**Background**

We mould and assemble small household appliances for a large floor-care brand, which reopens its supply terms with us every year. The brand wants a cordless, square robotic duster for households with hard floors. It wanders about a room by itself and wipes up dust and hair with a dry cloth.

**Goals**

- Turn away from walls and furniture without help, and run straight on open floor.
- Wipe a strip at least 200 mm wide at 0.15 to 0.25 m/s on fresh cells.
- Run for 6 hours on one set of ordinary replaceable alkaline cells, at 6 V and about 1.8 W.
- Cross tile edges 1 mm high.
- Start and stop with one press of a finger. An accidental press by a foot must not break it. It need not carry a standing person.
- Let the user change cloth and cells, and clear hair from the drive, without tools.
- Let the brand change the accent colour without changing the main body.

**Constraints**

- 100,000 a year.
- No more than 260 x 260 mm in plan and 65 mm high, to pass under furniture. No more than 750 g with cells.
- It takes the brand's cloths: disposable sheets of 222 x 94 x 0.25 mm, and a washable pad of 220 x 91 mm that lies about 4.5 mm thick in use.
- Indoor use on dry floors, among dust and hair.
- Left on while jammed, it must not overheat, whatever the state of the cells.
- Our moulds have no side slides. Final assembly is by hand, without soldering.

**Design reasoning**

**Steering with one motor**

The robot has to leave a wall, but it needn't know where it is. Two driven wheels with a bumper and a controller would do that, at the price of a second motor, contacts and firmware. I prefer one motor and a turret at the nose that swivels freely. An upright shaft drives the wheels through a 1:1 bevel pair, and its torque also tries to swing the turret.

I assume a friction of 0.6 at the tyres and 0.4 under the cloth. The wheels bear 3 N and the thick pad 1.7 N. On open floor the cloth drags with 0.4 x 1.7 = 0.7 N, or 9 N mm at a wheel radius of 12.5 mm. Both wheels are fast on one axle, so they must scrub to swivel: 0.6 x 3 N x 17.5 mm = 32 N mm. The course should stay straight. At a wall the torque rises to 0.6 x 3 x 12.5 = 23 N mm. The tyres then slip, lose their hold on the turret, and it swings until they find a free way.

The motor stays in the body. In the turret it would need sliding contacts, because the swivel has no end stop. Standing over the turret, a 130-size motor is 36.5 mm long with its shaft; on top of 25 mm wheels that makes 61.5 mm and leaves 3.5 mm for gears and roof. So it lies level behind the turret.

**A swivel that doesn't bind**

The wheels pull at floor level, well below any bearing in the body. A bearing round the turret's rim would carry the 3 N spring load at a radius of about 25 mm. At a friction of 0.2 that alone takes 15 N mm, and the 1.8 N pull takes another 9, which is more than the 23 available. I use a slim greased quill instead, 6.1 mm across, with 11.7 mm of the turret's neck on it. The pull loads its ends with 5.3 and 3.5 N: 8.8 x 0.2 x 3.05 = 5 N mm. The spring's washer adds 3 x 0.2 x 7.2 = 4. Together they take just under half the torque. At a friction of about 0.45 the turret would lock, so the grease matters.

The neck also slides 1.5 mm each way, and a coil spring presses the wheels down. Its rate is 1.06 N/mm and it is squeezed by 2.8 mm, which gives the 3 N. A splined nylon dog on the shaft slides in the upright bevel gear, so drive and float don't disturb each other. Two nylon snap fingers hold the turret in a 45 degree funnel. I estimate about 20 N to pull it out and clear the hair.

**Gears and cells**

The motor gives 0.8 mN m at 5,700 rpm. A crown stage of 10:30 and two spur stages of 10:40 make 48:1, so under that load the wheels turn at 119 rpm and run at 0.16 m/s. At 60% efficiency the shaft gets 0.8 x 48 x 0.6 = 23 N mm, and 2.1 x 48 x 0.6 = 60 at a stall. The tyres slip long before that. A worm would save two gears, but at 40% efficiency it would need half as much power again.

Wound for 7,500 rpm at that load, the motor would run at 0.28 m/s on open floor with a sheet, and 0.25 is allowed. So I order it with 16% more turns of thinner wire. For the same torque it then takes 0.3 / 1.16 = 0.26 A. Its 11.7 ohm leave 2.97 V to turn it, where 8.7 ohm would leave 3.39: 7,500 x 2.97 / (3.39 x 1.16) = 5,700 rpm. Its own friction is about 0.5 mN m, so the stall torque falls from 2.5 to 3.0 / 1.16 - 0.5 = 2.1 mN m.

At 0.26 A, six hours take 1.6 Ah. AAA cells hold about 1.1 Ah. Four C cells weigh about 260 g and would bring the robot to 827 g. AA cells hold about 2.5 Ah at a light load and add 92 g. They lie in two bays beside the turret, where their weight loads the drive. Turret, cloth and rollers already fill the 229 mm length; a separate bank 34 mm deep would make it 263 mm.

A stall draws only 0.35 to 0.5 A, which a resettable fuse that holds the running current may never notice. The fuse is there for shorts. A bimetal cut-out against the motor's can opens at 70 C, whatever the cells can still deliver.

**Pressing a cloth evenly**

A ribbed ABS plate, 108 mm deep, floats in a channel across the body on four posts. It moves 1 mm down and 7.25 mm up from its place on a sheet, so 7.5 mm of cloth fits. The springs are soft, 0.04 N/mm each, so that the thick pad doesn't lift the nose: the plate presses a sheet with about 1.1 N and the pad with 1.7 N. Hook strips lie flush in its face, and a 45 degree ramp round the edge rises to 1.45 mm above the floor. Two acetal rollers of 20 mm carry the tail.

**One press, off centre or not**

The button is 37 mm square, and people will press its corner. A clear polycarbonate lens closes its lit window and carries two legs that run about 35 mm deep in tubes of the base. The tubes' tops stop the button after 2.5 mm, the switch's whole travel. Three props stand 0.2 mm under the top panel, so a foot's load goes to the base. The button stands only 2 mm proud, so a flat sole may stop on the panel before the switch latches. I accept that, since a finger is the rated way.

**Making it**

At this volume nearly every plastic piece is injection moulded, and each is split so that its mould opens in a straight line. The shaft bearings of turret and motor lie in the parting planes of their housings, and the base's snaps are formed through windows. Shell, panel, base and cup are ABS. Acetal runs against nylon wherever gears or splines rub. Both steel shafts are cold-headed from 3.5 mm wire. Contacts are stamped, and label, hook strips and sheets are die-cut. Ring and button are separate grey mouldings, so an accent colour changes only those two. The ring and the top panel are heat-staked to the shell.

Motor, switch, cut-out, plugs, pins and screws are bought. There are 22 screws, 18 of them the same 2.6 x 8.

**Leads and order of work**

No wire crosses the swivel or goes to the shell. Leads push onto blades at the cells and plug into the board. The cells' plug has three poles, one of them empty, and the motor's has two, so they can't be swapped.

The base takes contacts, leads and rollers first, then the plate with its springs and stop screws, the closed gearbox, the board and the button. The shell goes on with six screws from below. The turret snaps in after it; label, cells, covers and cloth come last. For service the turret pulls out, and the shell lifts off without wires.

**Check against the brief**

- Leaving walls, running straight: to be tested. Grip and quill friction decide it.
- Strip: met, 220 mm with the pad and 222 with a sheet, where 200 is asked.
- Speed: met with a motor of the ordered speed, missed with a fast one; the spread of motors is to be tested. It is 0.16 m/s at the motor's rated load, but on open floor the cloth takes less than half of that torque. With the pad the wheels then turn at 119 x (60 - 9) / (60 - 23) = 164 rpm, which is 0.21 m/s, and a sheet makes it 0.23. Cells fresh from the pack may give 6.3 V, which adds 0.3 x 5,700 / 2.97 / 48 = 12 rpm and brings the sheet to 0.245 m/s. That leaves only 2%, and small motors vary by about 10%: a fast one would reach 0.245 x 1.1 = 0.27 m/s. So the motor must be wound about 10% slower: a fast one then makes 0.27 x 0.9 = 0.24, and a slow one with the pad 0.21 x 0.9 x 0.9 = 0.17.
- 6 V and 1.8 W: met, with 1.6 W at the motor's rated load (6 x 0.26).
- Six hours: to be tested. It needs 1.6 of about 2.5 Ah, and alkaline cells give less under load.
- Tile edges of 1 mm: the ramp and the 1.5 mm wheel float suit them, but the driven wheels may not climb. The edge tilts their contact by 23 degrees and the pad's drag adds 13, while a friction of 0.6 holds 31. From a standstill they slip, so they must be larger or grip better unless the run-up carries them over. The two rollers need about 1 N to climb, and the cloth takes 0.7 of the 1.8 N of grip. The margin is thin, so this is to be tested.
- One press by finger: met in travel at nominal sizes only, 2.5 of 2.5 mm. Foot press: to be tested. The tubes stop the button just where the switch's travel ends, so a switch that stands high takes part of the load, and one that stands low may not latch. The tolerances of tubes and switch have to be worked out.
- Cloth and cells without tools: met, with hook strips and thumb latches. Clearing hair: the turret pulls out by hand; its force is to be tested.
- Accent colour: met, only ring and button change.
- Size: met, 229 x 229 x 55 mm over the button, of 260 x 260 x 65. Mass: met, 567 + 92 = 659 g of 750.
- Cloths: met, both fit the plate of 227 x 108 mm, and the pad's 4.5 mm the room of 7.5.
- Jammed drive: to be tested with fresh and half-spent cells.
- Dust and hair: to be tested, since dust in the quill's grease raises its friction.
- 100,000 a year: the processes suit it; the number of mould cavities has to be worked out.
- No slides, no soldering at final assembly: met. Springs and motor leads arrive soldered.

Without sensors the robot covers a room by chance, and it doesn't see stairs. The user has to block them, and if that is forgotten it can fall on someone below. Safety on stairs is missed. Before release it needs drop sensors that cut the motor short of an edge. It has to be worked out where they look down, since the turret can lead to any side, how far the robot coasts once the motor is cut, and what they take from the cells. Then they have to be tested on stairs; the model that follows has none.

design.py (build123d, millimetres) builds the pieces and their assembly, and ends with product, the parts list, where each made piece names the folder of its shop programs. Its other words: bodies: what moves as one, the first standing still; joins: how the copies of a body hold; joints: a tree, each at 0 in the pose drawn; stops: copies that meet at the end of a range; couples: gears, screws, belts and cables; followers: pushed along until they touch; rolls: how it runs on the floor; springs: their two ends; cables: drawn only; order: each copy with the way it comes from, and how far; show: about six seconds of the product at work; along: threaded on before the wire is fixed; beside: lies by the product; limbs: a latch, tab or flap that bends as part of its piece; yearly: how many are made in a year; spec: the ratings, loads, sizes and flows of such a product; drives: what moves each axis; tools: tool points with their payload. Part 1 of 2:

FILE: design.py
"""Square bump-and-turn floor duster. One motor drives two wheels in a free turret at the nose (+y); a floating plate wipes with a dry cloth."""
import functools
import math
import random

from build123d import *


# ---- Skin. A plan is (half width, radius of the bulging sides, corner radius).
PLAN = (114.5, 1000, 42)
BASE_Z, SEAM_Z, CROWN_Z = 3, 10, 53
BAND_LEAN = 0.4  # base and band lean in by this from the seam
DOME = [(19, 114.1, 1000, 41.6), (25.5, 111.8, 950, 42), (32, 108.4, 900, 42.5), (40, 102.3, 800, 43.3),
        (46, 95.3, 750, 44), (50, 87, 750, 44.5), (51.5, 77, 780, 44.4)]  # height, plan
SCOOP = [(14, 119.2, -6.8), (56, 86, 9.2)]  # height, distance from the centre, how far the ends curve out
SCOOP_HALF, SCOOP_BLEND, BAND_BLEND = 100, 5, 8
WALL, THIN, RIB, DRAFT = 2.8, 1.6, 1.2, 1
LIP, LIP_H, LIP_GAP, REBATE_Z = 1.3, 2, 0.25, SEAM_Z + 2.2  # stepped joint at the seam
RING_PLAN, RING_W, RING_TOP = (77.5, 780, 45), 2.9, 52.7
LEDGE_Z, LEDGE_T, LEDGE_W = 48.8, 2.2, 13  # carries ring and panel
PANEL_T, PANEL_R, PANEL_GAP = 2.4, 2800, 0.2
QUARTERS = (0, 90, 180, 270)
RING_PEG, RING_PEG_AT = 1.9, [(20, 75.8), (62.6, 62.6)]  # on each side
PANEL_PEG, PANEL_PEG_AT = 2.8, [(-30, 68.5), (30, 68.5)]  # on each side
STAKE_H, STAKE_SPREAD = 0.3, 1.6  # height and width of a staked head, in peg diameters

# ---- Button, switch and board
BUTTON_PLAN, BUTTON_TOP, BUTTON_T, BUTTON_GAP = (18.5, 130, 11), 55, 1.8, 0.4
COLLAR_Z, FLANGE_T = 49, 1.4
SIGN_R, SIGN_W, SIGN_GAP, SIGN_BAR = 7.2, 1.2, 34, (1, 9)  # the window that the lamp shines through
LENS_D, LENS_T, STEM_D = 26, 1.5, 6.4
LENS_Z = BUTTON_TOP - BUTTON_T - LENS_T
# Two legs of the lens slide 35 mm deep in greased tubes of the base. The tubes' tops stop the button at the end of the switch's travel.
GUIDES, GUIDE_D, LEG_D, LEG_Z, LEG_CORE = [(-10, 0), (10, 0)], 7.5, 4.2, 14.6, (1.8, 5.5)
PROPS, PROP, PROP_GAP = [(-27.5, 0), (27.5, 0), (0, -28)], (8, 2), 0.2  # crossed ribs stand under the top panel
SWITCH, PLUNGER, PLUNGER_TIP, PLUNGER_H, SWITCH_TRAVEL = 8.5, 4, (3, 2, 2.5), 5.5, 2.5  # 8.5 mm latching push switch
STROKE = SWITCH_TRAVEL  # the switch latches and lets go only near the end of its travel
SWITCH_PINS = [(x, y) for y in (2.7, -2.7) for x in (-2.5, 0, 2.5)]
BOARD, BOARD_Y, BOARD_T, BOARD_TOP = (44, 30), -7.5, 1.6, 30
BOARD_HOLES, GUIDE_HOLE, LAMP_AT = [(-18.5, 1), (18.5, 1)], GUIDE_D + 0.3, (0, -8.5)
SOCKETS, SOCKET, SOCKET_PITCH = [(-13, -16), (13, -16)], (5.9, 4.5, 6), 2  # JST PH: cells, motor; the size is that of two poles
POLES = (3, 2)  # the cells' plug has an empty middle pole, and is too wide for the motor's socket

# ---- Base
FLOOR_T = 2.5
FLOOR_Z = BASE_Z + FLOOR_T
CHANNEL_Y, CHANNEL_W, CHANNEL_Z, ROOF_T = -13.5, 113, SEAM_Z, 1.8
MOUTH_R = 1.2  # rounds the mouths of channel and well
SCREW_D, SCREW_L, PILOT, CLEAR, BOSS = 2.6, 8, 2.1, 2.9, 5.6  # thread-forming screws
SEAT_T = 2  # plastic under a screw's head
CASE_SCREWS = [(x, y, 21) for x in (-99, 99) for y in (-84, 84)] + [(0, y, REBATE_Z) for y in (-109, 109)]  # x, y, top of the pillar
LABEL, LABEL_Y, LABEL_T, LABEL_MARGIN = (48, 24), -90, 0.2, 5  # its recess runs on toward the pad by the margin
CLIPS = [(x, y) for x in (-35, 35) for y in (5, 36)]  # wire clips
WIRE_D, CLIP_H, LINK_CLIP = 1.3, 6, (0, 41)  # 26 AWG

# ---- Battery bays: two AA cells (IEC LR6, to 14.5 x 50.5) in each
BAYS, BAY, BAY_ROOF, BAY_WALL = [(64, 82), (-64, 82)], (57, 30), 19.6, 2
CELL_D, CELL_L, CELL_Y, CELL_Z = 14.3, 50.3, 7.4, 12.1
COVER, COVER_T, COVER_GAP = (59, 32), 1.6, 0.2
TONGUE_X, TONGUE_W, LATCH_BARB = 18, 6, 0.8
LATCH_W, LATCH_T, LATCH_TOP, LATCH_Y, LATCH_R, CATCH_Y = 14, 1.1, 16.5, -17.6, 2.1, -23.8
NOTCH_Y, NOTCH_H, THUMB_LIP = -32.5, 3.5, (7, 1.5, 1)  # the thumb's notch, and the lip that it lifts the cover by
CATCH_Z = BASE_Z + NOTCH_H + THIN
STRIP_T, CONTACT, TAG_W, TAG_L, TAG_R = 0.5, (10, 12.5), 3, 4, 0.4
TAB_W, TAB_X, TAB_FREE, RECEPTACLE = 2.8, 2.4, 1.2, (1.8, 3.8, 6.3)  # blade 2.8 x 0.5 (DIN 46244) beside the tag
BARREL_D, BARREL_L = 2.4, 6  # the receptacle's crimp
DIMPLE_D, DIMPLE_H = 2.5, 0.7
CONTACT_X = BAY[0] / 2 - 0.15  # back of a contact, from the middle of its bay
CONTACT_SHOULDER, TAG_FOLD = BAY_ROOF - CELL_Z, BAY_ROOF + THIN - CELL_Z  # from the cell's axis
TAG_FLAT = TAG_FOLD - TAG_R + math.pi / 2 * (TAG_R + STRIP_T / 2) + TAG_L
TAB_TOP = TAG_FOLD + TAB_FREE + RECEPTACLE[2]

# ---- Pad plate and rollers
SHEET, SHEET_T, SHEET_R = (222, 94), 0.25, 1
PLATE_W, PLATE_Z, PLATE_T, PLATE_TOP, PLATE_INSET, PLATE_RAMP = 108, SHEET_T, 1.8, 2.75, 1.2, 1.2
PAD_FLOAT = (-1, CHANNEL_Z - PLATE_TOP)  # room for 7.5 mm of cloth: the thick pad lies about 4.5 high, and floats 3 more
POSTS = [(x, y) for x in (-70, 70) for y in (-32, 32)]  # from the plate's middle
POST_D, POST_BORE, TOWER_BORE, TOWER_SEAT, TOWER_TOP, STOP_D = 6, 6.7, 9.4, 30.5, 33.5, 10
POST_TOP = TOWER_TOP - PAD_FLOAT[0]
HOOKS, HOOKS_T = (100, 16), 1.2  # flush with the plate, so that all of its face presses the cloth
HOOKS_AT = [(x, y) for x in (-53, 53) for y in (-37, 37)]  # along the cloth's long edges
ROLLERS, ROLLER_D, ROLLER_W, ROLLER_POCKET = [(-49, -85), (49, -85)], 20, 10, (11, 23)
ROLLER_MOUTH, ROLLER_FLARE = (17, 25), 1.4
PIN_D, ROLLER_PIN_L, GEAR_PIN_L = 2, 20, 10  # ISO 2338
RUN, GEAR_RUN = 0.2, 0.15  # running clearances of moulded bores, on the diameter

# ---- Turret
TURRET_Y, WELL_D, TURRET_D, DISC_D, TURRET_Z, SKIRT_TOP = 78, 52, 49.6, 44, 2.5, 7
WHEEL_D, WHEEL_W, TRACK, RIM_D = 25, 6.5, 35, 20
AXLE_Z = WHEEL_D / 2
WHEEL_FLOAT = 1.5  # each way
AXLE_D, AXLE_L, AXLE_COLLAR = 3, 39, (4.6, 0.9)
SHAFT_D, SHAFT_END, KNURL_BITE = 3.5, (2.5, 4.4), 0.08  # wire of both shafts, the upright one's two knurled ends
HOUSING, HOUSING_ROOM, DECK_Z = (27.2, 17.2), (23.8, 14.6), 22  # bevel housing between the wheels
EARS, KEY_AT, KEY_L = [(-9, -11.8), (9, 11.8)], (7, 4), 3
# The turret's neck turns and slides on a slim, greased quill of the gearbox, 6.1 across and 11.7 long, whose lower end lies just above the bevel housing.
# At a friction of 0.2, quill and washer brake it with 6.5 N mm on open floor, and with 10 of the 23 N mm that swing it at a wall; it would lock at 0.45.
QUILL_D, QUILL_Z, NECK_D, NECK_TOP = 6.1, 22.5, 9.1, 34.2
QUILL_TOP = NECK_TOP + WHEEL_FLOAT
WELL_ROOF, WELL_TOP, CHIMNEY_D = 27.4, 34, 32
WASHER_D, WASHER_T, WASHER_RIM, SPIGOT_H, SPRING_GRIP = 15.4, 1.3, (1, 0.3), 1.3, 0.3  # the spring's end coils grip tray and washer
# Two fingers of the cap hang in a 45 degree funnel of the well. They take about 30 mJ before they let go (21 without friction), and the spring can give 11.
# A pull of about 20 N takes the turret out to clear hair, and a push of about 22 N puts it back.
THROAT_D, THROAT_Z, FUNNEL_Z, BARB = 24, 26, 23.9, 2
FINGER_W, FINGER_Y, FINGER_GAP, FINGER_Z, FINGER_TOP = 9, 9.6, 0.45, 16, 32.3
BARB_Z = THROAT_Z + BARB + WHEEL_FLOAT
SPLINES, SPLINE_W, SPLINE_R, SPLINE_POINT = 6, 1, (2.05, 2.75), 0.85  # pointed on dog and coupling, so that they meet at any angle
DOG_Z, DOG_TOP = AXLE_Z + AXLE_D / 2 + WHEEL_FLOAT + 0.2, QUILL_Z - 0.15
BEVEL_M, BEVEL_TEETH, BEVEL_FACE, BEVEL_BACK = 0.8, 16, 3, 8.1  # a pair of mitre gears
MITRE_HEEL = [BEVEL_M * (BEVEL_TEETH / 2 + side * 0.9 * math.sqrt(0.5)) for side in (1, -1)]  # radius and height of the teeth's outer tips
BEVEL_FRONT = (BEVEL_TEETH / 2 + 1.25 * math.sqrt(0.5)) * (BEVEL_M - BEVEL_FACE * math.sqrt(2) / BEVEL_TEETH)  # from the apex
BEVEL_END, COUPLING_D, COUPLING_STUB = HOUSING_ROOM[0] / 2 - 0.3, 7.5, 9.2

# ---- Gearbox: a crown stage of 10:30 and two spur stages of 10:40 make 48:1, and 0.21 to 0.23 m/s on open floor
MODULE, PINION_TEETH, CROWN_TEETH, WHEEL_TEETH, SHIFT, BACKLASH = 0.5, 10, 30, 40, 0.3, 0.06
PRESSURE, ADDENDUM = math.radians(20), {PINION_TEETH: 0.9, WHEEL_TEETH: 1.05}
CENTRES = MODULE * (PINION_TEETH + WHEEL_TEETH) / 2 + 0.05
IDLER_Y, CROWN_Y = TURRET_Y - CENTRES, TURRET_Y - 2 * CENTRES
SPLIT_Z, CASE_HALF, CASE_WALL = WELL_TOP + SEAT_T, 13, 1.5  # the motor's axis lies in the split
LOW_MESH, HIGH_MESH = (1.4, 4.1), (4.4, 6.8)  # heights above the split
CROWN_RING, CROWN_BACK = (7.3, 8.6), MODULE * (PINION_TEETH / 2 + SHIFT + 1.25)
MOTOR, MOTOR_L, NOSE, TAIL, MOTOR_SHAFT = (20, 15), 25, (6, 1.6), (10, 2), (2, 9.5)  # size 130
MOTOR_Y, PINION_L, SHAFT_FLAT, HOOD_Y = CROWN_Y - 15, 5, 0.6, 24  # the shaft's flat lies that far from its axis
TERMINAL_X, TERMINAL_Z = 7.2, 2
CUT_OUT, CUT_OUT_Z = (5.4, 13.5, 2.4), SPLIT_Z - MOTOR[1] / 2  # a bimetal switch lies against the can's lower flat
LID_SCREWS = [(x, y) for x in (-14.6, 14.6) for y in (31, 58)]
MOUNTS = [(-22.5, 68), (22.5, 68), (-17, 19), (17, 19)]
RATIO = CROWN_TEETH * WHEEL_TEETH ** 2 / PINION_TEETH ** 3

# ---- Springs: wire, outside diameter, active coils, free length, fitted length
# The wheels bear 3 N; with its weight, the plate presses a sheet with 1.1 N and the thick pad with 1.7 N.
PAD_SPRING = (0.45, 7.6, 28, 30.5, TOWER_SEAT - PLATE_TOP)
TURRET_SPRING = (1, 13.8, 4.5, 13.5, WELL_TOP - DECK_Z - WASHER_T)
BUTTON_SPRING = (0.5, 8.2, 10, 16, LENS_Z - BOARD_TOP - SWITCH)
CELL_SPRING = (0.45, 5, 3.5, 9, 2 * (CONTACT_X - STRIP_T) - DIMPLE_H - CELL_L)  # bears within the 7 mm flat of an LR6's minus pole
SPIGOT_D = TURRET_SPRING[1] - 2 * TURRET_SPRING[0] + SPRING_GRIP

# ---- Cloths
PAD, BACKING_T, PILE_T, PAD_R, TAPE_R = (220, 91), 1, 1.2, 4, 2
HEM, STITCH_H, TUFT_PITCH, TUFT_H = 6, 1, 3.6, 5
PAD_AT, SHEETS_AT = (9.5, -188.5, -1), [(2, -183, -1.5), (-1, -181, -2)]  # x, y, angle


# ================================================================ features
def squarish(plan, z=0.0, inset=0.0):
    """A square with bulging sides and round corners, at height z."""
    half, side, corner = (size - inset for size in plan)
    back = side - half
    c = (math.sqrt(2 * (side - corner) ** 2 - back ** 2) - back) / 2
    k = corner / (side - corner)
    u, v, tip = c + k * c, c + k * (c + back), c + corner / math.sqrt(2)
    quarter = [Edge.make_three_point_arc((v, -u, z), (half, 0, z), (v, u, z)), Edge.make_three_point_arc((v, u, z), (tip, tip, z), (u, v, z))]
    return Face(Wire([edge.rotate(Axis.Z, angle) for angle in QUARTERS for edge in quarter]))


def lean(height, draft=DRAFT):
    return abs(height) * math.tan(math.radians(draft))


def slab(plan, z0, z1, inset=0.0, draft=DRAFT, mode=Mode.ADD):
    """A squarish prism that narrows from z0 to z1."""
    loft([squarish(plan, z0, inset), squarish(plan, z1, inset + lean(z1 - z0, draft))], ruled=True, mode=mode)


def post(d, z0, z1, draft=DRAFT, mode=Mode.ADD):
    """A round boss or hole at each location, d across at z0 and narrowing to z1."""
    seat, height = Plane((0, 0, z0), z_dir=(0, 0, z1 - z0)), abs(z1 - z0)
    add(Solid.make_cone(d / 2, d / 2 - lean(height, draft), height, seat) if draft else Solid.make_cylinder(d / 2, height, seat), mode=mode)


def block(size, z0, z1, r=0.0, draft=DRAFT, mode=Mode.ADD):
    """A rib, pad or pocket at each location, of that size at z0 and narrowing to z1."""
    ends = []
    for z, inset in ((z0, 0), (z1, lean(z1 - z0, draft))):
        end = Face.make_rect(size[0] - 2 * inset, size[1] - 2 * inset, Plane.XY.offset(z))
        ends.append((end.fillet_2d(r - inset, end.vertices()) if r else end).outer_wire())
    add(Solid.make_loft(ends, ruled=True), mode=mode)


def turned(profile, mode=Mode.ADD):
    """A profile of (radius, z) revolved at each location."""
    add(Solid.revolve(Face(Wire.make_polygon([(r, 0, z) for r, z in profile])), 360, Axis.Z), mode=mode)


def pilot(z0, z1, mode=Mode.SUBTRACT):
    """The hole for a thread-forming screw, with its lead-in at z0."""
    step = math.copysign(0.3, z1 - z0)
    turned([(0, z0), (PILOT / 2 + 0.3, z0), (PILOT / 2 + 0.03, z0 + step), (PILOT / 2 + 0.03 - lean(z1 - z0, 0.5), z1), (0, z1)], mode)


def all_round(spots):
    return [(Rot(0, 0, angle) * Pos(*spot)).position for angle in QUARTERS for spot in spots]


def pegs(d, staked):
    """Pegs through the shell's ledge, with their staked heads or as moulded."""
    under = LEDGE_Z - LEDGE_T
    post(d, LEDGE_Z, under if staked else under - d * STAKE_H * STAKE_SPREAD ** 2 * 1.06, 0.5)
    if staked:
        post(d * STAKE_SPREAD, under, under - d * STAKE_H, 0)


def tooth_angle(teeth, module, shift, radius):
    """Half the angle that an involute tooth takes at that radius."""
    base = module * teeth / 2 * math.cos(PRESSURE)
    roll = math.acos(min(base / radius, 1))
    thickness = module * (math.pi / 2 + 2 * shift * math.tan(PRESSURE)) - BACKLASH
    return thickness / (module * teeth) + math.tan(PRESSURE) - PRESSURE - math.tan(roll) + roll


def spur(teeth, shift, z):
    """The outline of a spur gear, with a tooth on +x."""
    pitch = MODULE * teeth / 2
    root, tip = pitch + MODULE * (shift - 1.25), pitch + MODULE * (shift + ADDENDUM[teeth])
    start = max(root, pitch * math.cos(PRESSURE))
    spot = lambda r, a: Vector(r * math.cos(a), r * math.sin(a), z)
    half, step = functools.partial(tooth_angle, teeth, MODULE, shift), 2 * math.pi / teeth
    edges = []
    for middle in (k * step for k in range(teeth)):
        for side in (-1, 1):
            edges.append(Edge.make_three_point_arc(*(spot(r, middle + side * half(r)) for r in (start, (start + tip) / 2, tip))))
            if root < start:
                edges.append(Edge.make_line(*(spot(r, middle + side * half(r)) for r in (root, start))))
        edges.append(Edge.make_line(spot(tip, middle - half(tip)), spot(tip, middle + half(tip))))
        edges.append(Edge.make_line(spot(root, middle + half(root)), spot(root, middle + step - half(root))))
    return Face(Wire(edges))


def teeth(count, shift, z0, z1):
    extrude(spur(count, shift, z0), z1 - z0, dir=(0, 0, 1))


def mitre_gear():
    """A straight bevel gear of 45 degrees with its apex at the origin, its back toward +z and a tooth on +x."""
    cone, virtual, s = BEVEL_M * BEVEL_TEETH / math.sqrt(2), BEVEL_TEETH * math.sqrt(2), math.sqrt(0.5)
    toe, tip, root = 1 - BEVEL_FACE / cone, 0.9 * BEVEL_M, -1.25 * BEVEL_M
    at = lambda height, k=1.0: (k * s * (cone + height), k * s * (cone - height))
    turned([(0, at(root, toe)[1]), at(root, toe), at(tip, toe), at(tip), at(cone - BEVEL_BACK / s), (0, BEVEL_BACK)])

    def flank(height, side, k):
        gap = math.pi / virtual - tooth_angle(virtual, BEVEL_M, 0, cone + height)
        r, z = at((cone + height) * math.cos(gap) - cone, k)
        return Vector(r, side * k * (cone + height) * math.sin(gap), z)

    ends = []
    for k in (toe - 0.1, 1.1):
        heights = (-0.7 * BEVEL_M, 0.15 * BEVEL_M, tip + 0.2)
        arcs = [Edge.make_three_point_arc(*(flank(h, side, k) for h in heights)) for side in (-1, 1)]
        floor = Wire.make_polygon([flank(h, side, k) for h, side in ((heights[0], -1), (root + 0.05, -1), (root + 0.05, 1), (heights[0], 1))], close=False)
        ends.append(Wire([*arcs, *floor.edges(), Edge.make_line(arcs[0] @ 1, arcs[1] @ 1)]))
    with PolarLocations(0, BEVEL_TEETH, 180 / BEVEL_TEETH):
        add(Solid.make_loft(ends, ruled=True), mode=Mode.SUBTRACT)


def quill(z):
    """The quill's radius at that height."""
    return QUILL_D / 2 + math.copysign(lean(z - QUILL_Z, 0.5), z - QUILL_Z)


def can(y, grow=0.0):
    """The section of the motor's can across y, about the height of the gearbox's split."""
    plane = Plane((0, y, SPLIT_Z), x_dir=(1, 0, 0), z_dir=(0, 1, 0))
    return (Face(Wire.make_circle(MOTOR[0] / 2 + grow + 0.05, plane)) & Face.make_rect(2 * MOTOR[0], MOTOR[1] + 2 * grow, plane)).face()


# ================================================================ skin
def scoop(angle, inset):
    """Sections of the body that scoops one flank."""
    sections = []
    for z, y, curve in SCOOP:
        y, out = y - inset, PLAN[0] + 15
        left, right = (-SCOOP_HALF, y + curve, z), (SCOOP_HALF, y + curve, z)
        back = Wire.make_polygon([right, (SCOOP_HALF, out, z), (-SCOOP_HALF, out, z), left], close=False)
        sections.append(Face(Wire([Edge.make_three_point_arc(left, (0, y, z), right), *back.edges()])).rotate(Axis.Z, angle))
    return sections


@functools.cache
def skin(wall=0.0):
    """The outer body of the shell, or with a wall the room inside it."""
    band_z, sections = DOME[0][0] - wall / 4, []
    for k, (z, *plan) in enumerate(DOME[1:], 1):
        below, above = DOME[k - 1], DOME[min(k + 1, len(DOME) - 1)]
        slope = math.atan2(above[0] - below[0], below[1] - above[1])
        sections.append(squarish(plan, z - wall * math.cos(slope), wall * math.sin(slope)))
    with BuildPart() as body:
        loft([squarish(PLAN, SEAM_Z - wall / 4, wall), squarish(PLAN, band_z, wall + BAND_LEAN)], ruled=True)
        loft([squarish(PLAN, band_z, wall + BAND_LEAN), *sections])
        fillet(body.edges().filter_by_position(Axis.Z, band_z - 0.1, band_z + 0.1), BAND_BLEND - wall)
        flank = math.atan2(SCOOP[1][0] - SCOOP[0][0], SCOOP[0][1] - SCOOP[1][1])
        for angle in QUARTERS:
            loft(scoop(angle, wall / math.sin(flank)), ruled=True, mode=Mode.SUBTRACT)
        if not wall:
            flanks = body.faces().filter_by(lambda f: min(abs(f.center().X), abs(f.center().Y)) < 1 and 25 < f.center().Z < 40)
            fillet(flanks.edges(), SCOOP_BLEND)
    return body.part


def make_shell():
    under = LEDGE_Z - LEDGE_T
    with BuildPart() as fittings:  # the ledge, and six screw bosses tied to the wall
        slab(RING_PLAN, CROWN_Z, under, -WALL)
        for x, y, z in CASE_SCREWS:
            with Locations((x, y)):
                post(BOSS + 0.4, z + 20, z)
                with Locations(Rot(0, 0, math.degrees(math.atan2(y, x))) * Pos(8, 0)):
                    block((16, RIB + 0.5), z + 20, z + 1.5, draft=0.5)
    with BuildPart() as openings:
        slab(RING_PLAN, CROWN_Z, LEDGE_Z, -0.2)
        slab(RING_PLAN, CROWN_Z, under - 1, LEDGE_W)
        for d, spots in ((RING_PEG, RING_PEG_AT), (PANEL_PEG, PANEL_PEG_AT)):
            with Locations(*all_round(spots)):
                post(d + 0.4, LEDGE_Z, under - 1, 0)
        for x, y, z in CASE_SCREWS:  # cored to the wall's thickness
            with Locations((x, y, z)):
                pilot(0, SCREW_L + (0.5 if x else 2), Mode.ADD)
    with BuildPart() as shell:
        add(skin())
        add(skin(WALL) - fittings.part, mode=Mode.SUBTRACT)
        slab(PLAN, SEAM_Z - 0.5, REBATE_Z, LIP, mode=Mode.SUBTRACT)
        add(openings.part, mode=Mode.SUBTRACT)
    return shell.part


def make_trim_ring(staked=True):
    with BuildPart() as ring:
        slab(RING_PLAN, LEDGE_Z, RING_TOP)
        slab(RING_PLAN, RING_TOP, LEDGE_Z, RING_W - lean(RING_TOP - LEDGE_Z), mode=Mode.SUBTRACT)
        fillet(ring.edges().group_by(Axis.Z)[-1], 1.1)
        with Locations(*all_round(RING_PEG_AT)):
            pegs(RING_PEG, staked)
    return ring.part


def crown(drop):
    """The section of what lies under the panel's crown, lowered by drop."""
    reach, top = PLAN[0], CROWN_Z - drop
    arc = Edge.make_three_point_arc(*((r, 0, top - PANEL_R + math.sqrt(PANEL_R ** 2 - r ** 2)) for r in (0, reach / 2, reach)))
    return Face(Wire([arc, *Wire.make_polygon([arc @ 1, (reach, 0, 0), (0, 0, 0), arc @ 0], close=False).edges()]))


def make_top_panel(staked=True):
    edge = RING_W + PANEL_GAP
    with BuildPart() as panel:
        slab(RING_PLAN, LEDGE_Z, CROWN_Z + 1, edge)
        revolve(crown(0), Axis.Z, mode=Mode.INTERSECT)
        with BuildPart(mode=Mode.SUBTRACT):  # the room, less the button's collar, ribs and the pegs' pads
            slab(RING_PLAN, LEDGE_Z, CROWN_Z, edge + THIN)
            revolve(crown(PANEL_T), Axis.Z, mode=Mode.INTERSECT)
            slab(BUTTON_PLAN, CROWN_Z, COLLAR_Z, -BUTTON_GAP - THIN, mode=Mode.SUBTRACT)
            with PolarLocations(48, 4):
                block((54, RIB), CROWN_Z, COLLAR_Z, draft=0.5, mode=Mode.SUBTRACT)
            with Locations(*all_round(PANEL_PEG_AT)):
                post(PANEL_PEG + 1.4, CROWN_Z, LEDGE_Z, mode=Mode.SUBTRACT)
        slab(BUTTON_PLAN, COLLAR_Z, CROWN_Z + 1, -BUTTON_GAP, mode=Mode.SUBTRACT)
        fillet(panel.edges().filter_by(lambda e: e.center().Z > CROWN_Z - 0.3 and abs(e.length) < 2 * BUTTON_PLAN[0]), 0.6)
        with Locations(*all_round(PANEL_PEG_AT)):
            pegs(PANEL_PEG, staked)
    return panel.part


def make_button():
    ceiling, foot = BUTTON_TOP - BUTTON_T, COLLAR_Z - FLANGE_T
    with BuildPart() as button:
        slab(BUTTON_PLAN, COLLAR_Z, BUTTON_TOP)
        chamfer(button.edges().group_by(Axis.Z)[-1], 1.1)
        slab(BUTTON_PLAN, foot, COLLAR_Z, -BUTTON_GAP - 1.3)  # flange under the panel
        slab(BUTTON_PLAN, foot, ceiling, THIN, mode=Mode.SUBTRACT)
        fillet(button.edges().filter_by_position(Axis.Z, ceiling - 0.01, ceiling + 0.01), 0.8)
        post(LENS_D + 2 * RIB, ceiling, ceiling - LENS_T)  # seat of the lens
        post(LENS_D + 0.15, ceiling - LENS_T, ceiling, mode=Mode.SUBTRACT)
        with Locations(*GUIDES):  # two pegs enter the lens's legs, and set the button square to its guides
            post(LEG_CORE[0] - 0.1, ceiling, ceiling - 2.5)
        with BuildSketch(Plane.XY.offset(ceiling)):
            SlotArc(Edge.make_circle(SIGN_R, start_angle=90 + SIGN_GAP, end_angle=450 - SIGN_GAP), SIGN_W)
            with Locations((0, sum(SIGN_BAR) / 2)):
                SlotCenterToCenter(SIGN_BAR[1] - SIGN_BAR[0], SIGN_W, rotation=90)
        extrude(amount=BUTTON_T, mode=Mode.SUBTRACT)
    return button.part


def make_lens():  # closes the window, guides the button, and only touches the switch's plunger
    top, tip = LENS_Z + LENS_T, BOARD_TOP + SWITCH + PLUNGER_H
    with BuildPart() as lens:
        post(LENS_D, LENS_Z, top)
        post(STEM_D, LENS_Z, tip)
        fillet(lens.edges().filter_by_position(Axis.Z, LENS_Z - 0.01, LENS_Z + 0.01).sort_by(SortBy.LENGTH)[0], 0.4)
        post(STEM_D - 2.8, top, tip + LENS_T, mode=Mode.SUBTRACT)
        with Locations(*GUIDES):
            post(LEG_D, LENS_Z, LEG_Z, 0.5)
            post(LEG_CORE[0], top, top - LEG_CORE[1], mode=Mode.SUBTRACT)
        chamfer(lens.edges().group_by(Axis.Z)[0], 0.4)
    return lens.part


# ================================================================ base
ROOF_Z, BAY_TOP, HOOD_Z = CHANNEL_Z + ROOF_T, BAY_ROOF + THIN, ROLLER_D + 1.5
COVER_SEAT = BASE_Z + COVER_T + 0.1
LATCH_L = -CATCH_Y - BAY[1] / 2 - BAY_WALL
ARM_X, ARM_W = ROLLER_POCKET[0] / 2 + 2 * THIN, 1.2
TOWERS = [(x, y + CHANNEL_Y) for x, y in POSTS]


def battery_bay(outward):
    """The walls of a bay with its latch's hood, and the pocket that opens it from below. The bridging contact lies at the outward end."""
    notch = CATCH_Y - NOTCH_Y
    with BuildPart() as walls:
        block([side + 2 * BAY_WALL + 2 for side in BAY], FLOOR_Z, FLOOR_Z + 1.2, 4)
        block([side + 2 * BAY_WALL for side in BAY], FLOOR_Z, BAY_TOP, 3, 0.5)
        with Locations((0, CATCH_Y + LATCH_L / 2 + 0.7)):
            block((LATCH_W + 1 + 2 * THIN, LATCH_L + 1), FLOOR_Z, LATCH_TOP + 0.6 + THIN, draft=0.5)
        with Locations((0, BAY[1] / 2 + 1.6)), GridLocations(2 * TONGUE_X, 1, 2, 1):  # slots for the cover's tongues
            block((TONGUE_W + 1.3, 5), BAY_TOP, FLOOR_Z, draft=0.5, mode=Mode.SUBTRACT)
        with Locations((0, CATCH_Y - (notch + THIN) / 2)):  # the notch's roof is the latch's catch
            block((LATCH_W + 1 + 2 * THIN, notch + THIN), FLOOR_Z, CATCH_Z, draft=0.5)
        for end, count in ((outward, 1), (-outward, 2)):  # slots for the contacts' tags and blades
            with Locations(*[(end * (CONTACT_X - 0.5), y) for y in (-CELL_Y, CELL_Y)]), GridLocations(1, 2 * TAB_X, 1, count):
                block((1, TAG_W + 0.3), BAY_TOP, BAY_ROOF - 1, draft=0, mode=Mode.SUBTRACT)
    with BuildPart() as pocket:
        block(BAY, BASE_Z, BAY_ROOF, 1, 0.5)
        block((30, RIB), BAY_ROOF, BAY_ROOF - 3, mode=Mode.SUBTRACT)  # parts the cells
        block([side + 2 * COVER_GAP for side in COVER], BASE_Z, COVER_SEAT, 1.2)
        with Locations((0, BAY[1] / 2)), GridLocations(2 * TONGUE_X, 1, 2, 1):
            block((TONGUE_W + 0.8, COVER[1] - BAY[1] + 2 * COVER_GAP - 0.06), COVER_SEAT, FLOOR_Z, draft=0)
        with Locations((0, CATCH_Y + LATCH_L / 2)):
            block((LATCH_W + 1, LATCH_L), BASE_Z, LATCH_TOP + 0.6, draft=0.4)
        with Locations((0, -COVER[1] / 2 - 0.5)):
            block((LATCH_W + 1, 3), BASE_Z, COVER_SEAT, draft=0.4)
        with BuildPart():  # dished notch for the thumb
            with BuildSketch(Plane.YZ) as dish:
                Polygon((CATCH_Y + 1, BASE_Z), (CATCH_Y + 1, BASE_Z + NOTCH_H), (NOTCH_Y + 1.5, BASE_Z + NOTCH_H), (NOTCH_Y, BASE_Z), align=None)
                fillet(dish.vertices().sort_by_distance((NOTCH_Y + 1.5, BASE_Z + NOTCH_H))[0], NOTCH_H)
            extrude(amount=LATCH_W, both=True)
            with Locations((0, CATCH_Y)):
                block((LATCH_W + 1, 3 * notch), BASE_Z, CATCH_Z, draft=0.4, mode=Mode.INTERSECT)
    return walls.part, pocket.part


def roller_hood():
    """A roller's hood and its pocket. The pin bears up in two notches, and snaps past two pairs of arms"""
    pin_z, slot = ROLLER_D / 2, PIN_D / 2 + 0.15
    with BuildPart() as arms:
        with BuildSketch(Plane.YZ.offset(-ARM_X), Plane.YZ.offset(ARM_X)):
            Polygon((slot, FLOOR_Z), (slot + 0.9, FLOOR_Z), (slot + 0.25, pin_z - 0.8), (slot - 0.45, pin_z - 0.8), align=None)
            mirror(about=Plane.YZ)
        extrude(amount=ARM_W / 2, both=True)
    with BuildPart() as hood:
        block([side + 2 * THIN for side in ROLLER_POCKET], FLOOR_Z, HOOD_Z + THIN, 2.5)
        with GridLocations(ROLLER_PIN_L + 0.6 + RIB, 1, 2, 1):
            block((RIB, 5), FLOOR_Z, pin_z + 1.5, draft=0.5)
        add(arms.part)
    with BuildPart() as pocket:
        block(ROLLER_POCKET, BASE_Z, HOOD_Z, 1)
        for size, z, corner in ((ROLLER_MOUTH, BASE_Z, 3), ([side - 0.4 for side in ROLLER_POCKET], BASE_Z + ROLLER_FLARE, 1)):  # flared mouth
            with BuildSketch(Plane.XY.offset(z)):
                RectangleRounded(*size, corner)
        loft(ruled=True)
        with BuildSketch(Plane.YZ):
            Polygon((-slot, BASE_Z), (slot, BASE_Z), (slot, FLOOR_Z), (slot - 0.1, pin_z), (0.1 - slot, pin_z), (-slot, FLOOR_Z), align=None)
            with Locations((0, pin_z)):
                Circle(slot - 0.1)
        extrude(amount=ROLLER_PIN_L / 2 + 0.25, both=True)
        add(arms.part, mode=Mode.SUBTRACT)
    return hood.part, pocket.part


def turret_well():
    """The well's wall with the funnel that keeps the turret and the chimney that carries the gearbox, and its room up to the funnel's throat."""
    well, throat, chimney, roof = WELL_D / 2, THROAT_D / 2, CHIMNEY_D / 2, WELL_ROOF + THIN
    funnel = BARB + 0.4
    with BuildPart() as wall:
        turned([(0, FLOOR_Z), (well + 1.6, FLOOR_Z), (well + 1.3, 16.4), (22.4, roof), (chimney + 0.1, roof), (chimney, WELL_TOP),
                (throat + funnel + 0.1, WELL_TOP), (throat + funnel, THROAT_Z + funnel), (throat, THROAT_Z), (0, THROAT_Z)])
        with Locations(*[(x, y - TURRET_Y) for x, y in MOUNTS[:2]]):
            post(BOSS + 0.4, 16.4, WELL_TOP)
            pilot(WELL_TOP, WELL_TOP - SCREW_L + 1.2)
    with BuildPart() as room:
        with BuildSketch(Plane.XZ) as section:  # a cone of 25 degrees under the throat leads the fingers in
            Polygon((0, BASE_Z - 1), (well + 2, BASE_Z - 1), (well + 2, BASE_Z), (well, BASE_Z), (well - 0.12, 16), (21.3, WELL_ROOF), (throat + 3.1, WELL_ROOF),
                    (throat + 1.55, THROAT_Z - 0.2), (throat + 1.5, FUNNEL_Z), (throat + 0.85, FUNNEL_Z), (throat, THROAT_Z - 0.3), (throat, THROAT_Z), (0, THROAT_Z), align=None)
            fillet(section.vertices().sort_by_distance((well, BASE_Z))[0], MOUTH_R)
        revolve(axis=Axis.Z)
    return wall.part, room.part


def channel_fittings():
    """What stands on the channel's roof, and the channel with the pockets of the pad's springs."""
    board, stop, half = BOARD_TOP - BOARD_T, LENS_Z - STROKE, CHANNEL_W / 2
    pillars = ((MOUNTS[2:], WELL_TOP), (BOARD_HOLES, board))
    with BuildPart() as fittings:
        with Locations((0, CHANNEL_Y)):
            with GridLocations(1, 92, 1, 2):
                block((200, RIB), ROOF_Z, ROOF_Z + 3, draft=0.5)
            with GridLocations(90, 1, 2, 1):
                block((RIB, 92), ROOF_Z, ROOF_Z + 2.5, draft=0.5)
        with Locations(*TOWERS):
            post(TOWER_BORE + 2 * THIN, ROOF_Z, TOWER_SEAT + THIN)
            post(POST_BORE + 2 * THIN + 0.2, TOWER_SEAT + THIN, TOWER_TOP)
        for spots, top in pillars:
            with Locations(*spots):
                post(BOSS + 1, ROOF_Z, top)
                pilot(top, top - SCREW_L + 0.8)
        with Locations(*PROPS), PolarLocations(0, 2, angular_range=180):
            block(PROP, ROOF_Z, COLLAR_Z - PROP_GAP, draft=0.5)
        with Locations(*GUIDES):
            bore = (LEG_D + RUN) / 2
            post(GUIDE_D, ROOF_Z, stop, 0.5)
            turned([(0, stop), (bore + 0.3, stop), (bore, stop - 0.3), (bore - lean(stop - ROOF_Z, 0.5), ROOF_Z), (0, ROOF_Z)], Mode.SUBTRACT)
        with Locations((0, BOARD_Y - BOARD[1] / 2 + 1.5)):  # props the board where the plugs go in
            block((36, THIN), ROOF_Z, board, draft=0.5)
        with Locations(*map(Pos, CLIPS), Pos(LINK_CLIP) * Rot(0, 0, 90)):  # each slot pinches a wire's insulation
            block((7, THIN), ROOF_Z, ROOF_Z + CLIP_H)
            block((WIRE_D - 0.1, 4), ROOF_Z + CLIP_H, ROOF_Z + CLIP_H / 2, mode=Mode.SUBTRACT)
    with BuildPart() as channel:
        with BuildSketch(Plane.YZ.shift_origin((0, CHANNEL_Y, 0))) as section:
            Polygon((0, BASE_Z - 1), (half + 2, BASE_Z - 1), (half + 2, BASE_Z), (half, BASE_Z), (half - lean(CHANNEL_Z - BASE_Z), CHANNEL_Z), (0, CHANNEL_Z), align=None)
            fillet(section.vertices().sort_by_distance((half, BASE_Z))[0], MOUTH_R)
            mirror(about=Plane.YZ)
        extrude(amount=150, both=True)
        with Locations(*TOWERS):
            post(TOWER_BORE, CHANNEL_Z, TOWER_SEAT)
            post(POST_BORE, TOWER_SEAT, TOWER_TOP, 0.5)
        for spots, top in pillars:
            with Locations(*spots):
                post(BOSS - 1.6, CHANNEL_Z, top - SCREW_L - 0.8)
        with Locations(*GUIDES):  # vents
            post(LEG_D / 2, CHANNEL_Z, ROOF_Z)
    return fittings.part, channel.part


def screw_pillar(top):
    with BuildPart() as pillar:
        post(BOSS + 2.6, FLOOR_Z, top, 0.5)
    with BuildPart() as hole:
        post(BOSS, BASE_Z, top - SEAT_T, 0.5)
        post(CLEAR, top - SEAT_T, top, 0)
    return pillar.part, hole.part


@functools.cache
def base_features():
    """All that stands in the base, and all that is sunk into its underside."""
    hood = roller_hood()
    placed = [((0, 0), channel_fittings()), ((0, TURRET_Y), turret_well()), *(((x, y), battery_bay(math.copysign(1, x))) for x, y in BAYS),
              *((spot, hood) for spot in ROLLERS), *(((x, y), screw_pillar(top)) for x, y, top in CASE_SCREWS)]
    return [[Pos(*spot) * pair[k] for spot, pair in placed] for k in (0, 1)]


def make_base():
    standing, sunk = base_features()
    with BuildPart() as base:
        loft([squarish(PLAN, BASE_Z, BAND_LEAN), squarish(PLAN, SEAM_Z)], ruled=True)
        fillet(base.edges().group_by(Axis.Z)[0], 1.2)
        chamfer(base.edges().group_by(Axis.Z)[-1], 0.3)
        slab(PLAN, SEAM_Z, SEAM_Z + LIP_H, LIP + LIP_GAP)
        loft([squarish(PLAN, SEAM_Z, LIP + 0.05), squarish(PLAN, SEAM_Z + LIP_GAP, LIP + LIP_GAP + 0.05)], ruled=True)  # eases the lip's root
        with BuildPart(mode=Mode.SUBTRACT):
            slab(PLAN, SEAM_Z + LIP_H, FLOOR_Z, WALL + 0.05)
            with Locations((0, CHANNEL_Y)):
                block((300, CHANNEL_W + 2 * SEAT_T), FLOOR_Z, ROOF_Z, mode=Mode.SUBTRACT)
        with Locations((0, LABEL_Y + LABEL_MARGIN / 2)):
            block((LABEL[0] + 1, LABEL[1] + 1 + LABEL_MARGIN), BASE_Z, BASE_Z + 0.3, 2.5, mode=Mode.SUBTRACT)
        add(standing)
        (x, y, top), (_, end, low) = CASE_SCREWS[3], CASE_SCREWS[-1]  # webs join the pillars to the bays and to the wall
        with Locations((0, y)), GridLocations(2 * x - BOSS - 1.8, 1, 2, 1):
            block((3, 7), FLOOR_Z, top - 0.5, draft=0.5)
        with GridLocations(1, 2 * end + 4, 1, 2):
            block((BOSS + 2, 2.6), FLOOR_Z, low - 0.5, draft=0.5)
        add(sunk, mode=Mode.SUBTRACT)
    return base.part


def make_battery_cover():
    top, hook_z, barb_z, front = BASE_Z + COVER_T, FLOOR_Z + 0.15, CATCH_Z + 0.15, COVER[1] / 2
    bend_y, bend_z, heel = LATCH_Y - LATCH_R - 0.2, LATCH_TOP - LATCH_R, CATCH_Y + 0.3
    (lip_w, lip_l, lip_t), inside = THUMB_LIP, LATCH_R - LATCH_T
    with BuildPart() as cover:
        block(COVER, top, BASE_Z, 1)
        with BuildSketch(Plane.YZ) as latch:  # U spring; the thumb pushes its tail in with about 4 N
            with BuildLine():
                Polyline((bend_y + LATCH_R, bend_z), (LATCH_Y, top), (-front + 1, top), (-front + 1, BASE_Z), (LATCH_Y - LATCH_T, BASE_Z), (bend_y + inside, bend_z))
                ThreePointArc((bend_y + inside, bend_z), (bend_y, bend_z + inside), (bend_y - inside, bend_z))
                Polyline((bend_y - inside, bend_z), (heel + LATCH_T + 0.1, barb_z), (heel + LATCH_T, BASE_Z), (heel + 0.1, BASE_Z), (heel, barb_z), (bend_y - LATCH_R, bend_z))
                ThreePointArc((bend_y - LATCH_R, bend_z), (bend_y, LATCH_TOP), (bend_y + LATCH_R, bend_z))
            make_face()
            fillet(latch.vertices().sort_by_distance((LATCH_Y, top))[0], 0.6)
        extrude(amount=LATCH_W / 2 + 0.2, both=True)
        for side in (-1, 1):  # a barb on each side of the lip
            with BuildSketch(Plane.YZ.offset(side * lip_w / 2)):
                Polygon((CATCH_Y - LATCH_BARB, barb_z), (heel + 0.5, barb_z), (heel + 1.3, barb_z + 4), (CATCH_Y - LATCH_BARB, barb_z + 0.4), align=None)
            extrude(amount=side * ((LATCH_W - lip_w) / 2 + 0.2))
        with BuildSketch(Plane.YZ):
            Polygon((heel - lip_l + 0.3, BASE_Z), (heel + 0.5, BASE_Z), (heel + 0.5, barb_z), (heel, barb_z), (heel - 0.1, BASE_Z + lip_t),
                    (heel - lip_l, BASE_Z + lip_t), (heel - lip_l, BASE_Z + lip_t / 2), align=None)
        extrude(amount=lip_w / 2, both=True)
        with BuildPart(mode=Mode.SUBTRACT):  # draft on the spring's edges
            with Locations((0, LATCH_Y - 6)):
                block((LATCH_W + 6, 2 * (-LATCH_Y + 6 - front)), BASE_Z, LATCH_TOP + 1, draft=0)
                block((LATCH_W, 20), BASE_Z, LATCH_TOP + 1, mode=Mode.SUBTRACT)
        for x in (-TONGUE_X, TONGUE_X):
            with BuildSketch(Plane.YZ.offset(x)):
                Polygon((front - 2.4, top), (front, top), (front, hook_z), (front + 2.2, hook_z),
                        (front + 2.2, hook_z + 0.9), (front + 1.5, hook_z + 1.3), (front - 2, hook_z + 1.3), align=None)
            extrude(amount=TONGUE_W / 2, both=True)
    return cover.part


def contact(cells, tags, tabs, folded):
    """A contact plate with a dimple for each cell. Its back lies on z = 0 and y points up. Tags fold forward over the bay's roof; tabs stay upright."""
    outer, reach = TAG_R + STRIP_T, TAG_FOLD - TAG_R if folded else TAG_FLAT
    with BuildPart() as plate:
        with BuildSketch() as blank:
            with Locations((0, CONTACT_SHOULDER - CONTACT[1] / 2)):
                RectangleRounded(CONTACT[0] + cells[-1] - cells[0], CONTACT[1], 1)
            with Locations(*[(x, reach / 2) for x in tags]):
                Rectangle(TAG_W, reach)
            for x in tabs:
                with Locations((x, TAB_TOP / 2)):
                    Rectangle(TAB_W, TAB_TOP)
                fillet(blank.vertices().filter_by(lambda v: math.isclose(v.Y, TAB_TOP)), 0.8)
        extrude(amount=STRIP_T)
        with Locations(*[(x, 0) for x in cells]):
            for floor, mode in ((STRIP_T, Mode.ADD), (0, Mode.SUBTRACT)):
                turned([(0, floor), (DIMPLE_D / 2 + DIMPLE_H, floor), (DIMPLE_D / 2, floor + DIMPLE_H), (0, floor + DIMPLE_H)], mode)
        for x in tags if folded else ():
            with BuildSketch(Plane.YZ.offset(x)):
                with Locations((reach, outer)):
                    Circle(outer)
                    Circle(TAG_R, mode=Mode.SUBTRACT)
                    Rectangle(outer, outer, align=(Align.MIN, Align.MAX), mode=Mode.INTERSECT)
                with Locations((reach + TAG_R, outer)):
                    Rectangle(STRIP_T, TAG_L, align=Align.MIN)
            extrude(amount=TAG_W / 2, both=True)
    return plate.part


SINGLE, BRIDGE = ([0], [-TAB_X], [TAB_X]), ([-CELL_Y, CELL_Y], [-CELL_Y, CELL_Y], [])  # where dimples, tags and tabs lie


def make_single_contact(folded=True):
    return contact(*SINGLE, folded)


def make_bridge_contact(folded=True):
    return contact(*BRIDGE, folded)


def make_label():
    with BuildPart() as label:
        block(LABEL, 0, LABEL_T, TAPE_R, 0)
    return label.part


def make_roller():
    r, half, web, bore = ROLLER_D / 2, ROLLER_W / 2, 0.9, (PIN_D + RUN) / 2
    with BuildPart() as roller:
        with BuildSketch(Plane.XZ) as section:
            with BuildLine():
                for side in (-1, 1):  # cored to a web from both sides
                    Line((r, 0), (r - 0.1, side * 3))
                    ThreePointArc((r - 0.1, side * 3), (r - 0.45, side * 4), (r - 1.1, side * (half - 0.4)))
                    Polyline([(u, side * z) for u, z in ((r - 1.1, half - 0.4), (r - 1.9, half - 0.4), (r - 2, web), (2.7, web), (2.6, half),
                                                         (bore + 0.3, half), (bore, half - 0.3), (bore, 0))])
            make_face()
            fillet(section.vertices().filter_by(lambda v: math.isclose(abs(v.Y), web)), 0.7)
        revolve(axis=Axis.Z)
    return roller.part

# ================================================================ pad plate and cloths
def make_pad_plate():
    deck = PLATE_Z + PLATE_T
    with BuildPart() as plate:
        with BuildSketch() as outline:
            add(squarish(PLAN, 0, PLATE_INSET).moved(Pos(0, -CHANNEL_Y)))
            Rectangle(300, PLATE_W, mode=Mode.INTERSECT)
            fillet(outline.vertices(), 3)
        widest = outline.sketch.moved(Pos(0, 0, PLATE_Z + PLATE_RAMP))
        extrude(widest, PLATE_TOP - PLATE_Z - PLATE_RAMP, taper=DRAFT)
        extrude(widest, -PLATE_RAMP, taper=45)  # rides up over the edges of tiles
        with BuildPart(mode=Mode.SUBTRACT):  # ribbed back
            extrude(Face(outline.wire().offset_2d(-THIN)).moved(Pos(0, 0, deck)), PLATE_TOP - deck, dir=(0, 0, 1))
            with GridLocations(1, 36, 1, 2):
                block((300, RIB), deck, PLATE_TOP, mode=Mode.SUBTRACT)
            with GridLocations(60, 1, 4, 1):
                block((RIB, 150), deck, PLATE_TOP, mode=Mode.SUBTRACT)
            with Locations(*HOOKS_AT):
                block([side + 2 * THIN + 0.6 for side in HOOKS], deck, PLATE_TOP, 4, mode=Mode.SUBTRACT)
        with Locations(*POSTS):
            post(POST_D + 0.2, PLATE_TOP, POST_TOP, 0.5)
            post(POST_D - 2.6, PLATE_Z, POST_TOP - SCREW_L - 2.5, 0.5, Mode.SUBTRACT)
            pilot(POST_TOP, POST_TOP - SCREW_L - 0.8)
        with Locations(*HOOKS_AT):
            block([side + 0.6 for side in HOOKS], PLATE_Z, PLATE_Z + HOOKS_T, 2.3, mode=Mode.SUBTRACT)
    return plate.part


def cloth(size, thickness, corner):
    with BuildPart() as piece:
        with BuildSketch():
            RectangleRounded(*size, corner)
        extrude(amount=thickness)
    return piece.part


def make_hook_strip():
    return cloth(HOOKS, HOOKS_T, TAPE_R)


def make_sheet():
    return cloth(SHEET, SHEET_T, SHEET_R)


def make_pad_backing():
    return cloth(PAD, BACKING_T, PAD_R)


def make_pad_pile():
    """Knitted microfibre inside an overlocked hem."""
    chance, lines = random.Random(8), []
    for side in PAD:
        count = round((side - 2 * HEM) / TUFT_PITCH)
        lines.append([-side / 2, *((k / count - 0.5) * (side - 2 * HEM) for k in range(count + 1)), side / 2])
    columns, rows = (len(line) - 1 for line in lines)
    stray = lambda i, j: chance.uniform(-0.6, 0.6) * (1 < i < columns - 1 and 1 < j < rows - 1)
    knots = {(i, j): [Vector(x + stray(i, j), y + stray(i, j), PILE_T)] for i, x in enumerate(lines[0]) for j, y in enumerate(lines[1])}
    for angle, corner in zip(QUARTERS, ((columns, rows), (0, rows), (0, 0), (columns, 0))):
        centre = knots[corner][0] - Vector(PAD_R, PAD_R).rotate(Axis.Z, angle)
        knots[corner] = [centre + Vector(PAD_R, 0).rotate(Axis.Z, angle + turn) for turn in range(0, 91, 30)]
    faces = []
    for i in range(columns):
        for j in range(rows):
            root = knots[i, j] + knots[i + 1, j] + knots[i + 1, j + 1] + knots[i, j + 1]
            foot = sum(root, Vector()) / len(root)
            nap = math.radians(60 + 70 * math.sin(foot.X / 21) * math.cos(foot.Y / 17) + chance.uniform(-12, 12))
            tuft = Vector(math.cos(nap), math.sin(nap), 1) * TUFT_H * chance.uniform(0.6, 1)
            tip = foot + (tuft if 0 < i < columns - 1 and 0 < j < rows - 1 else Vector(0, 0, STITCH_H))
            faces += [(root[k - 1], root[k], tip) for k in range(len(root))]
    rim = sorted((p for (i, j), knot in knots.items() if i in (0, columns) or j in (0, rows) for p in knot), key=lambda p: math.atan2(p.Y, p.X))
    back = [Vector(p.X, p.Y) for p in rim]
    faces += [back, *((rim[k - 1], rim[k], back[k], back[k - 1]) for k in range(len(rim)))]
    with BuildPart() as pile:
        add(Solid(Shell([Face(Wire.make_polygon(points)) for points in faces])), clean=False)
    return pile.part


# ================================================================ turret
def bevel_housing(z):
    """The block round the bevel gears, from the axle's plane to height z."""
    block(HOUSING, AXLE_Z, z, 2.5, -DRAFT if z < AXLE_Z else DRAFT)


def axle_bearings():
    with Locations((0, 0, AXLE_Z)):
        Cylinder((AXLE_D + RUN) / 2, HOUSING[0] + 1, rotation=(0, 90, 0), mode=Mode.SUBTRACT)


def keys(mode):
    """Four keys on the cup's walls locate the cap, whose notches have 0.1 of play a side."""
    play, (x, y) = 0.2 * (mode == Mode.SUBTRACT), KEY_AT
    (end, end_t), (side, side_t) = (((outer + inner) / 4, (outer - inner) / 2 + 6 * play - 0.1) for outer, inner in zip(HOUSING, HOUSING_ROOM))
    for way in (-1, 1):
        for at, size in (((way * x, -way * side), (KEY_L + play, side_t)), ((way * end, way * y), (end_t, KEY_L + play))):
            with Locations(at):
                block(size, AXLE_Z, AXLE_Z + 1.2 + play, draft=5, mode=mode)


def make_turret_cup():
    rim, disc, step, floor = TURRET_D / 2, DISC_D / 2, TURRET_Z + 2, TURRET_Z + THIN
    with BuildPart() as cup:
        turned([(0, TURRET_Z), (disc - 2.6, TURRET_Z), (disc - 1, TURRET_Z + 0.6), (disc, step), (rim - 0.8, step), (rim - 0.1, step + 0.7), (rim, SKIRT_TOP),
                (rim - RIB, SKIRT_TOP), (rim - RIB - 0.05, step + THIN), (disc - 1, step + THIN), (disc - 3, floor), (0, floor)])
        bevel_housing(floor)
        for x, y in EARS:
            with Locations((x, y)):
                post(BOSS, floor, AXLE_Z)
                with Locations((0, -math.copysign(BOSS / 2, y))):
                    block((BOSS - 2, 2), floor, AXLE_Z - 1, draft=0.5)
                pilot(AXLE_Z, floor + 0.6)
        block(HOUSING_ROOM, AXLE_Z, floor, 1, mode=Mode.SUBTRACT)
        with GridLocations(TRACK + 0.2, 1, 2, 1):
            block((WHEEL_W + 1, WHEEL_D - 2), step + THIN, TURRET_Z, 1.5, mode=Mode.SUBTRACT)
        axle_bearings()
        keys(Mode.ADD)
    return cup.part


def finger_width(mode=Mode.INTERSECT):
    block((FINGER_W, 2 * THROAT_D), AXLE_Z, FINGER_TOP, draft=0.5, mode=mode)


def fingers():
    """Both snap fingers on their common foot. Backs and barbs are round about the swivel's axis."""
    back, crest, slit = THROAT_D / 2 - FINGER_GAP, THROAT_D / 2 + BARB, FINGER_Y + lean(FINGER_TOP - FINGER_Z)
    with BuildPart() as pair:
        turned([(0, AXLE_Z), (back - lean(BARB_Z - AXLE_Z, 0.5), AXLE_Z), (back, BARB_Z - 1.2), (crest, BARB_Z), (crest, BARB_Z + 0.3),
                (crest - 0.8, BARB_Z + 1.9), (crest - 1.7, FINGER_TOP), (0, FINGER_TOP)])
        finger_width()
        with BuildSketch(Plane.YZ) as between:
            Polygon((-FINGER_Y, FINGER_Z), (FINGER_Y, FINGER_Z), (slit, FINGER_TOP), (-slit, FINGER_TOP), align=None)
            fillet(between.vertices().group_by(Axis.Y)[0], 0.6)
        extrude(amount=FINGER_W, both=True, mode=Mode.SUBTRACT)
        block((FINGER_W - 3, 2 * back - 0.8), FINGER_TOP, BARB_Z, draft=5, mode=Mode.SUBTRACT)  # cores the barbs
    return pair.part


def make_turret_cap():
    ceiling, neck, play = AXLE_Z + BEVEL_BACK + 0.15, NECK_D / 2, GEAR_RUN / 2
    snaps = fingers()
    with BuildPart() as cap:
        bevel_housing(DECK_Z)
        add(snaps)
        for x, y in EARS:
            with Locations((x, y - math.copysign(2, y))):
                block((BOSS + 0.6, BOSS + 4.6), AXLE_Z, AXLE_Z + SEAT_T, BOSS / 2)
        turned([(0, DECK_Z), (neck, DECK_Z), (neck - 0.11, NECK_TOP - 0.3), (neck - 0.4, NECK_TOP), (0, NECK_TOP)])
        block(HOUSING_ROOM, AXLE_Z, ceiling, 1, mode=Mode.SUBTRACT)
        post(COUPLING_STUB + 2 * RIB + 0.3, ceiling, ceiling - 0.75)  # seat of the coupling
        post(COUPLING_STUB + 0.3, ceiling - 0.75, ceiling, mode=Mode.SUBTRACT)
        turned([(0, ceiling), (quill(ceiling) + play, ceiling), (quill(NECK_TOP - 0.3) + play, NECK_TOP - 0.3), (quill(NECK_TOP) + play + 0.3, NECK_TOP), (0, NECK_TOP)], Mode.SUBTRACT)
        with Locations(*EARS):
            post(CLEAR, AXLE_Z, AXLE_Z + SEAT_T, 0, Mode.SUBTRACT)
        axle_bearings()
        keys(Mode.SUBTRACT)
    return cap.part


def make_coupling():
    """The upright bevel gear, whose splines slide on the drive dog. The origin lies on the axle."""
    foot, point, half = AXLE_D / 2 + 0.15, BEVEL_BACK - SPLINE_POINT, (SPLINE_W + RUN) / 2
    land, slot = (r + RUN / 2 for r in SPLINE_R)
    with BuildPart() as coupling:
        mitre_gear()
        post(2 * MITRE_HEEL[0], point, BEVEL_BACK, 0, Mode.SUBTRACT)
        post(COUPLING_STUB, point, BEVEL_BACK)
        post(COUPLING_D, point, foot, 0.5)
        with BuildPart(mode=Mode.SUBTRACT):  # the slots flare until they meet in a ridge on each land
            with BuildSketch(*[Plane.YZ.rotated((0, 0, k * 360 / SPLINES)) for k in range(SPLINES)]):
                Polygon((-half, foot), (half, foot), (half, point), (half + SPLINE_POINT, BEVEL_BACK), (-half - SPLINE_POINT, BEVEL_BACK), (-half, point), align=None)
            extrude(amount=slot + 1)
            post(2 * slot, foot, BEVEL_BACK, 0, Mode.INTERSECT)
            post(2 * land, foot, BEVEL_BACK, 0)
    return coupling.part


def make_drive_dog():
    """Pressed on the upright shaft up to its shoulder. Each spline ends in a point."""
    (hub, tip), half, bore = SPLINE_R, SPLINE_W / 2, (SHAFT_END[0] - KNURL_BITE) / 2
    floor, rise = DOG_TOP - SHAFT_END[1] - 0.3, 0.4
    point = DOG_Z + 0.3 - rise * hub
    with BuildPart() as dog:
        spline = Face(Wire.make_polygon([(0, 0, point), (0, half, point + half), (0, half, DOG_TOP), (0, -half, DOG_TOP), (0, -half, point + half)]))
        with PolarLocations(0, SPLINES):
            add(Solid.extrude(spline, Vector(1, 0, rise) * (tip + 1)))
        post(2 * tip, DOG_Z, DOG_TOP, 0, Mode.INTERSECT)
        post(2 * hub - 0.2, DOG_Z, DOG_Z + 1, 0, Mode.SUBTRACT)
        turned([(0, DOG_Z), (hub - 0.7, DOG_Z), (hub, DOG_Z + 0.25), (hub, DOG_TOP), (0, DOG_TOP)])
        turned([(0, DOG_TOP), (bore + 0.2, DOG_TOP), (bore, DOG_TOP - 0.2), (bore, floor), (0, floor)], Mode.SUBTRACT)
    return dog.part


def make_axle_bevel():
    """Its bore clears the knurl of the wheel's hub, and its front stops on the axle's collar."""
    with BuildPart() as gear:
        mitre_gear()
        post(6.6, BEVEL_BACK, BEVEL_END)
        bore = (SHAFT_D - KNURL_BITE) / 2
        turned([(0, BEVEL_FRONT - 0.1), (bore + 0.3, BEVEL_FRONT - 0.1), (bore, BEVEL_FRONT + 0.2), (bore, BEVEL_END), (0, BEVEL_END)], Mode.SUBTRACT)
    return gear.part


def make_wheel_hub():
    """The origin lies in the wheel's middle plane, and +z points away from the turret."""
    half, rim, bore = WHEEL_W / 2, RIM_D / 2, (AXLE_D - KNURL_BITE) / 2
    inner, floor = (HOUSING[0] - TRACK) / 2 + 0.25, (AXLE_L - TRACK) / 2
    with BuildPart() as hub:
        turned([(0, half), (rim - 0.3, half), (rim, half - 0.3), (rim, 0.9), (rim + 0.5, 0.5), (rim + 0.5, -0.5), (rim, -0.9), (rim, -half), (rim - 1.3, -half),
                (rim - 1.4, half - 1.5), (3.1, half - 1.5), (3, inner), (bore + 0.3, inner), (bore, inner + 0.3), (bore, floor), (0, floor)])
    return hub.part


def make_tyre():
    """Stretched on: its bore is 3% under the rim."""
    half, bore, tread = WHEEL_W / 2, 0.97 * RIM_D / 2, WHEEL_D / 2
    with BuildPart() as tyre:
        with BuildSketch(Plane.XZ) as section:
            Polygon((bore, -half), (tread, -half), (tread, half), (bore, half), (bore, 0.95), (bore + 0.6, 0.5), (bore + 0.6, -0.5), (bore, -0.95), align=None)
            fillet(section.vertices().group_by(Axis.X)[-1], 1.5)
        revolve(axis=Axis.Z)
    return tyre.part


def axle_profile():
    r, seat, collar, half = AXLE_D / 2, SHAFT_D / 2, AXLE_COLLAR[0] / 2, AXLE_L / 2
    inner = AXLE_COLLAR[1] - BEVEL_FRONT
    return [(0, -half), (r - 0.3, -half), (r, 0.5 - half), (r, 0.2 - BEVEL_END), (seat, 0.8 - BEVEL_END), (seat, -BEVEL_FRONT), (collar, -BEVEL_FRONT),
            (collar, inner), (r, inner), (r, half - 0.5), (r - 0.3, half), (0, half)]


def make_axle():  # knurled under the hubs and the bevel gear
    with BuildPart() as axle:
        turned(axle_profile())
    return axle.part
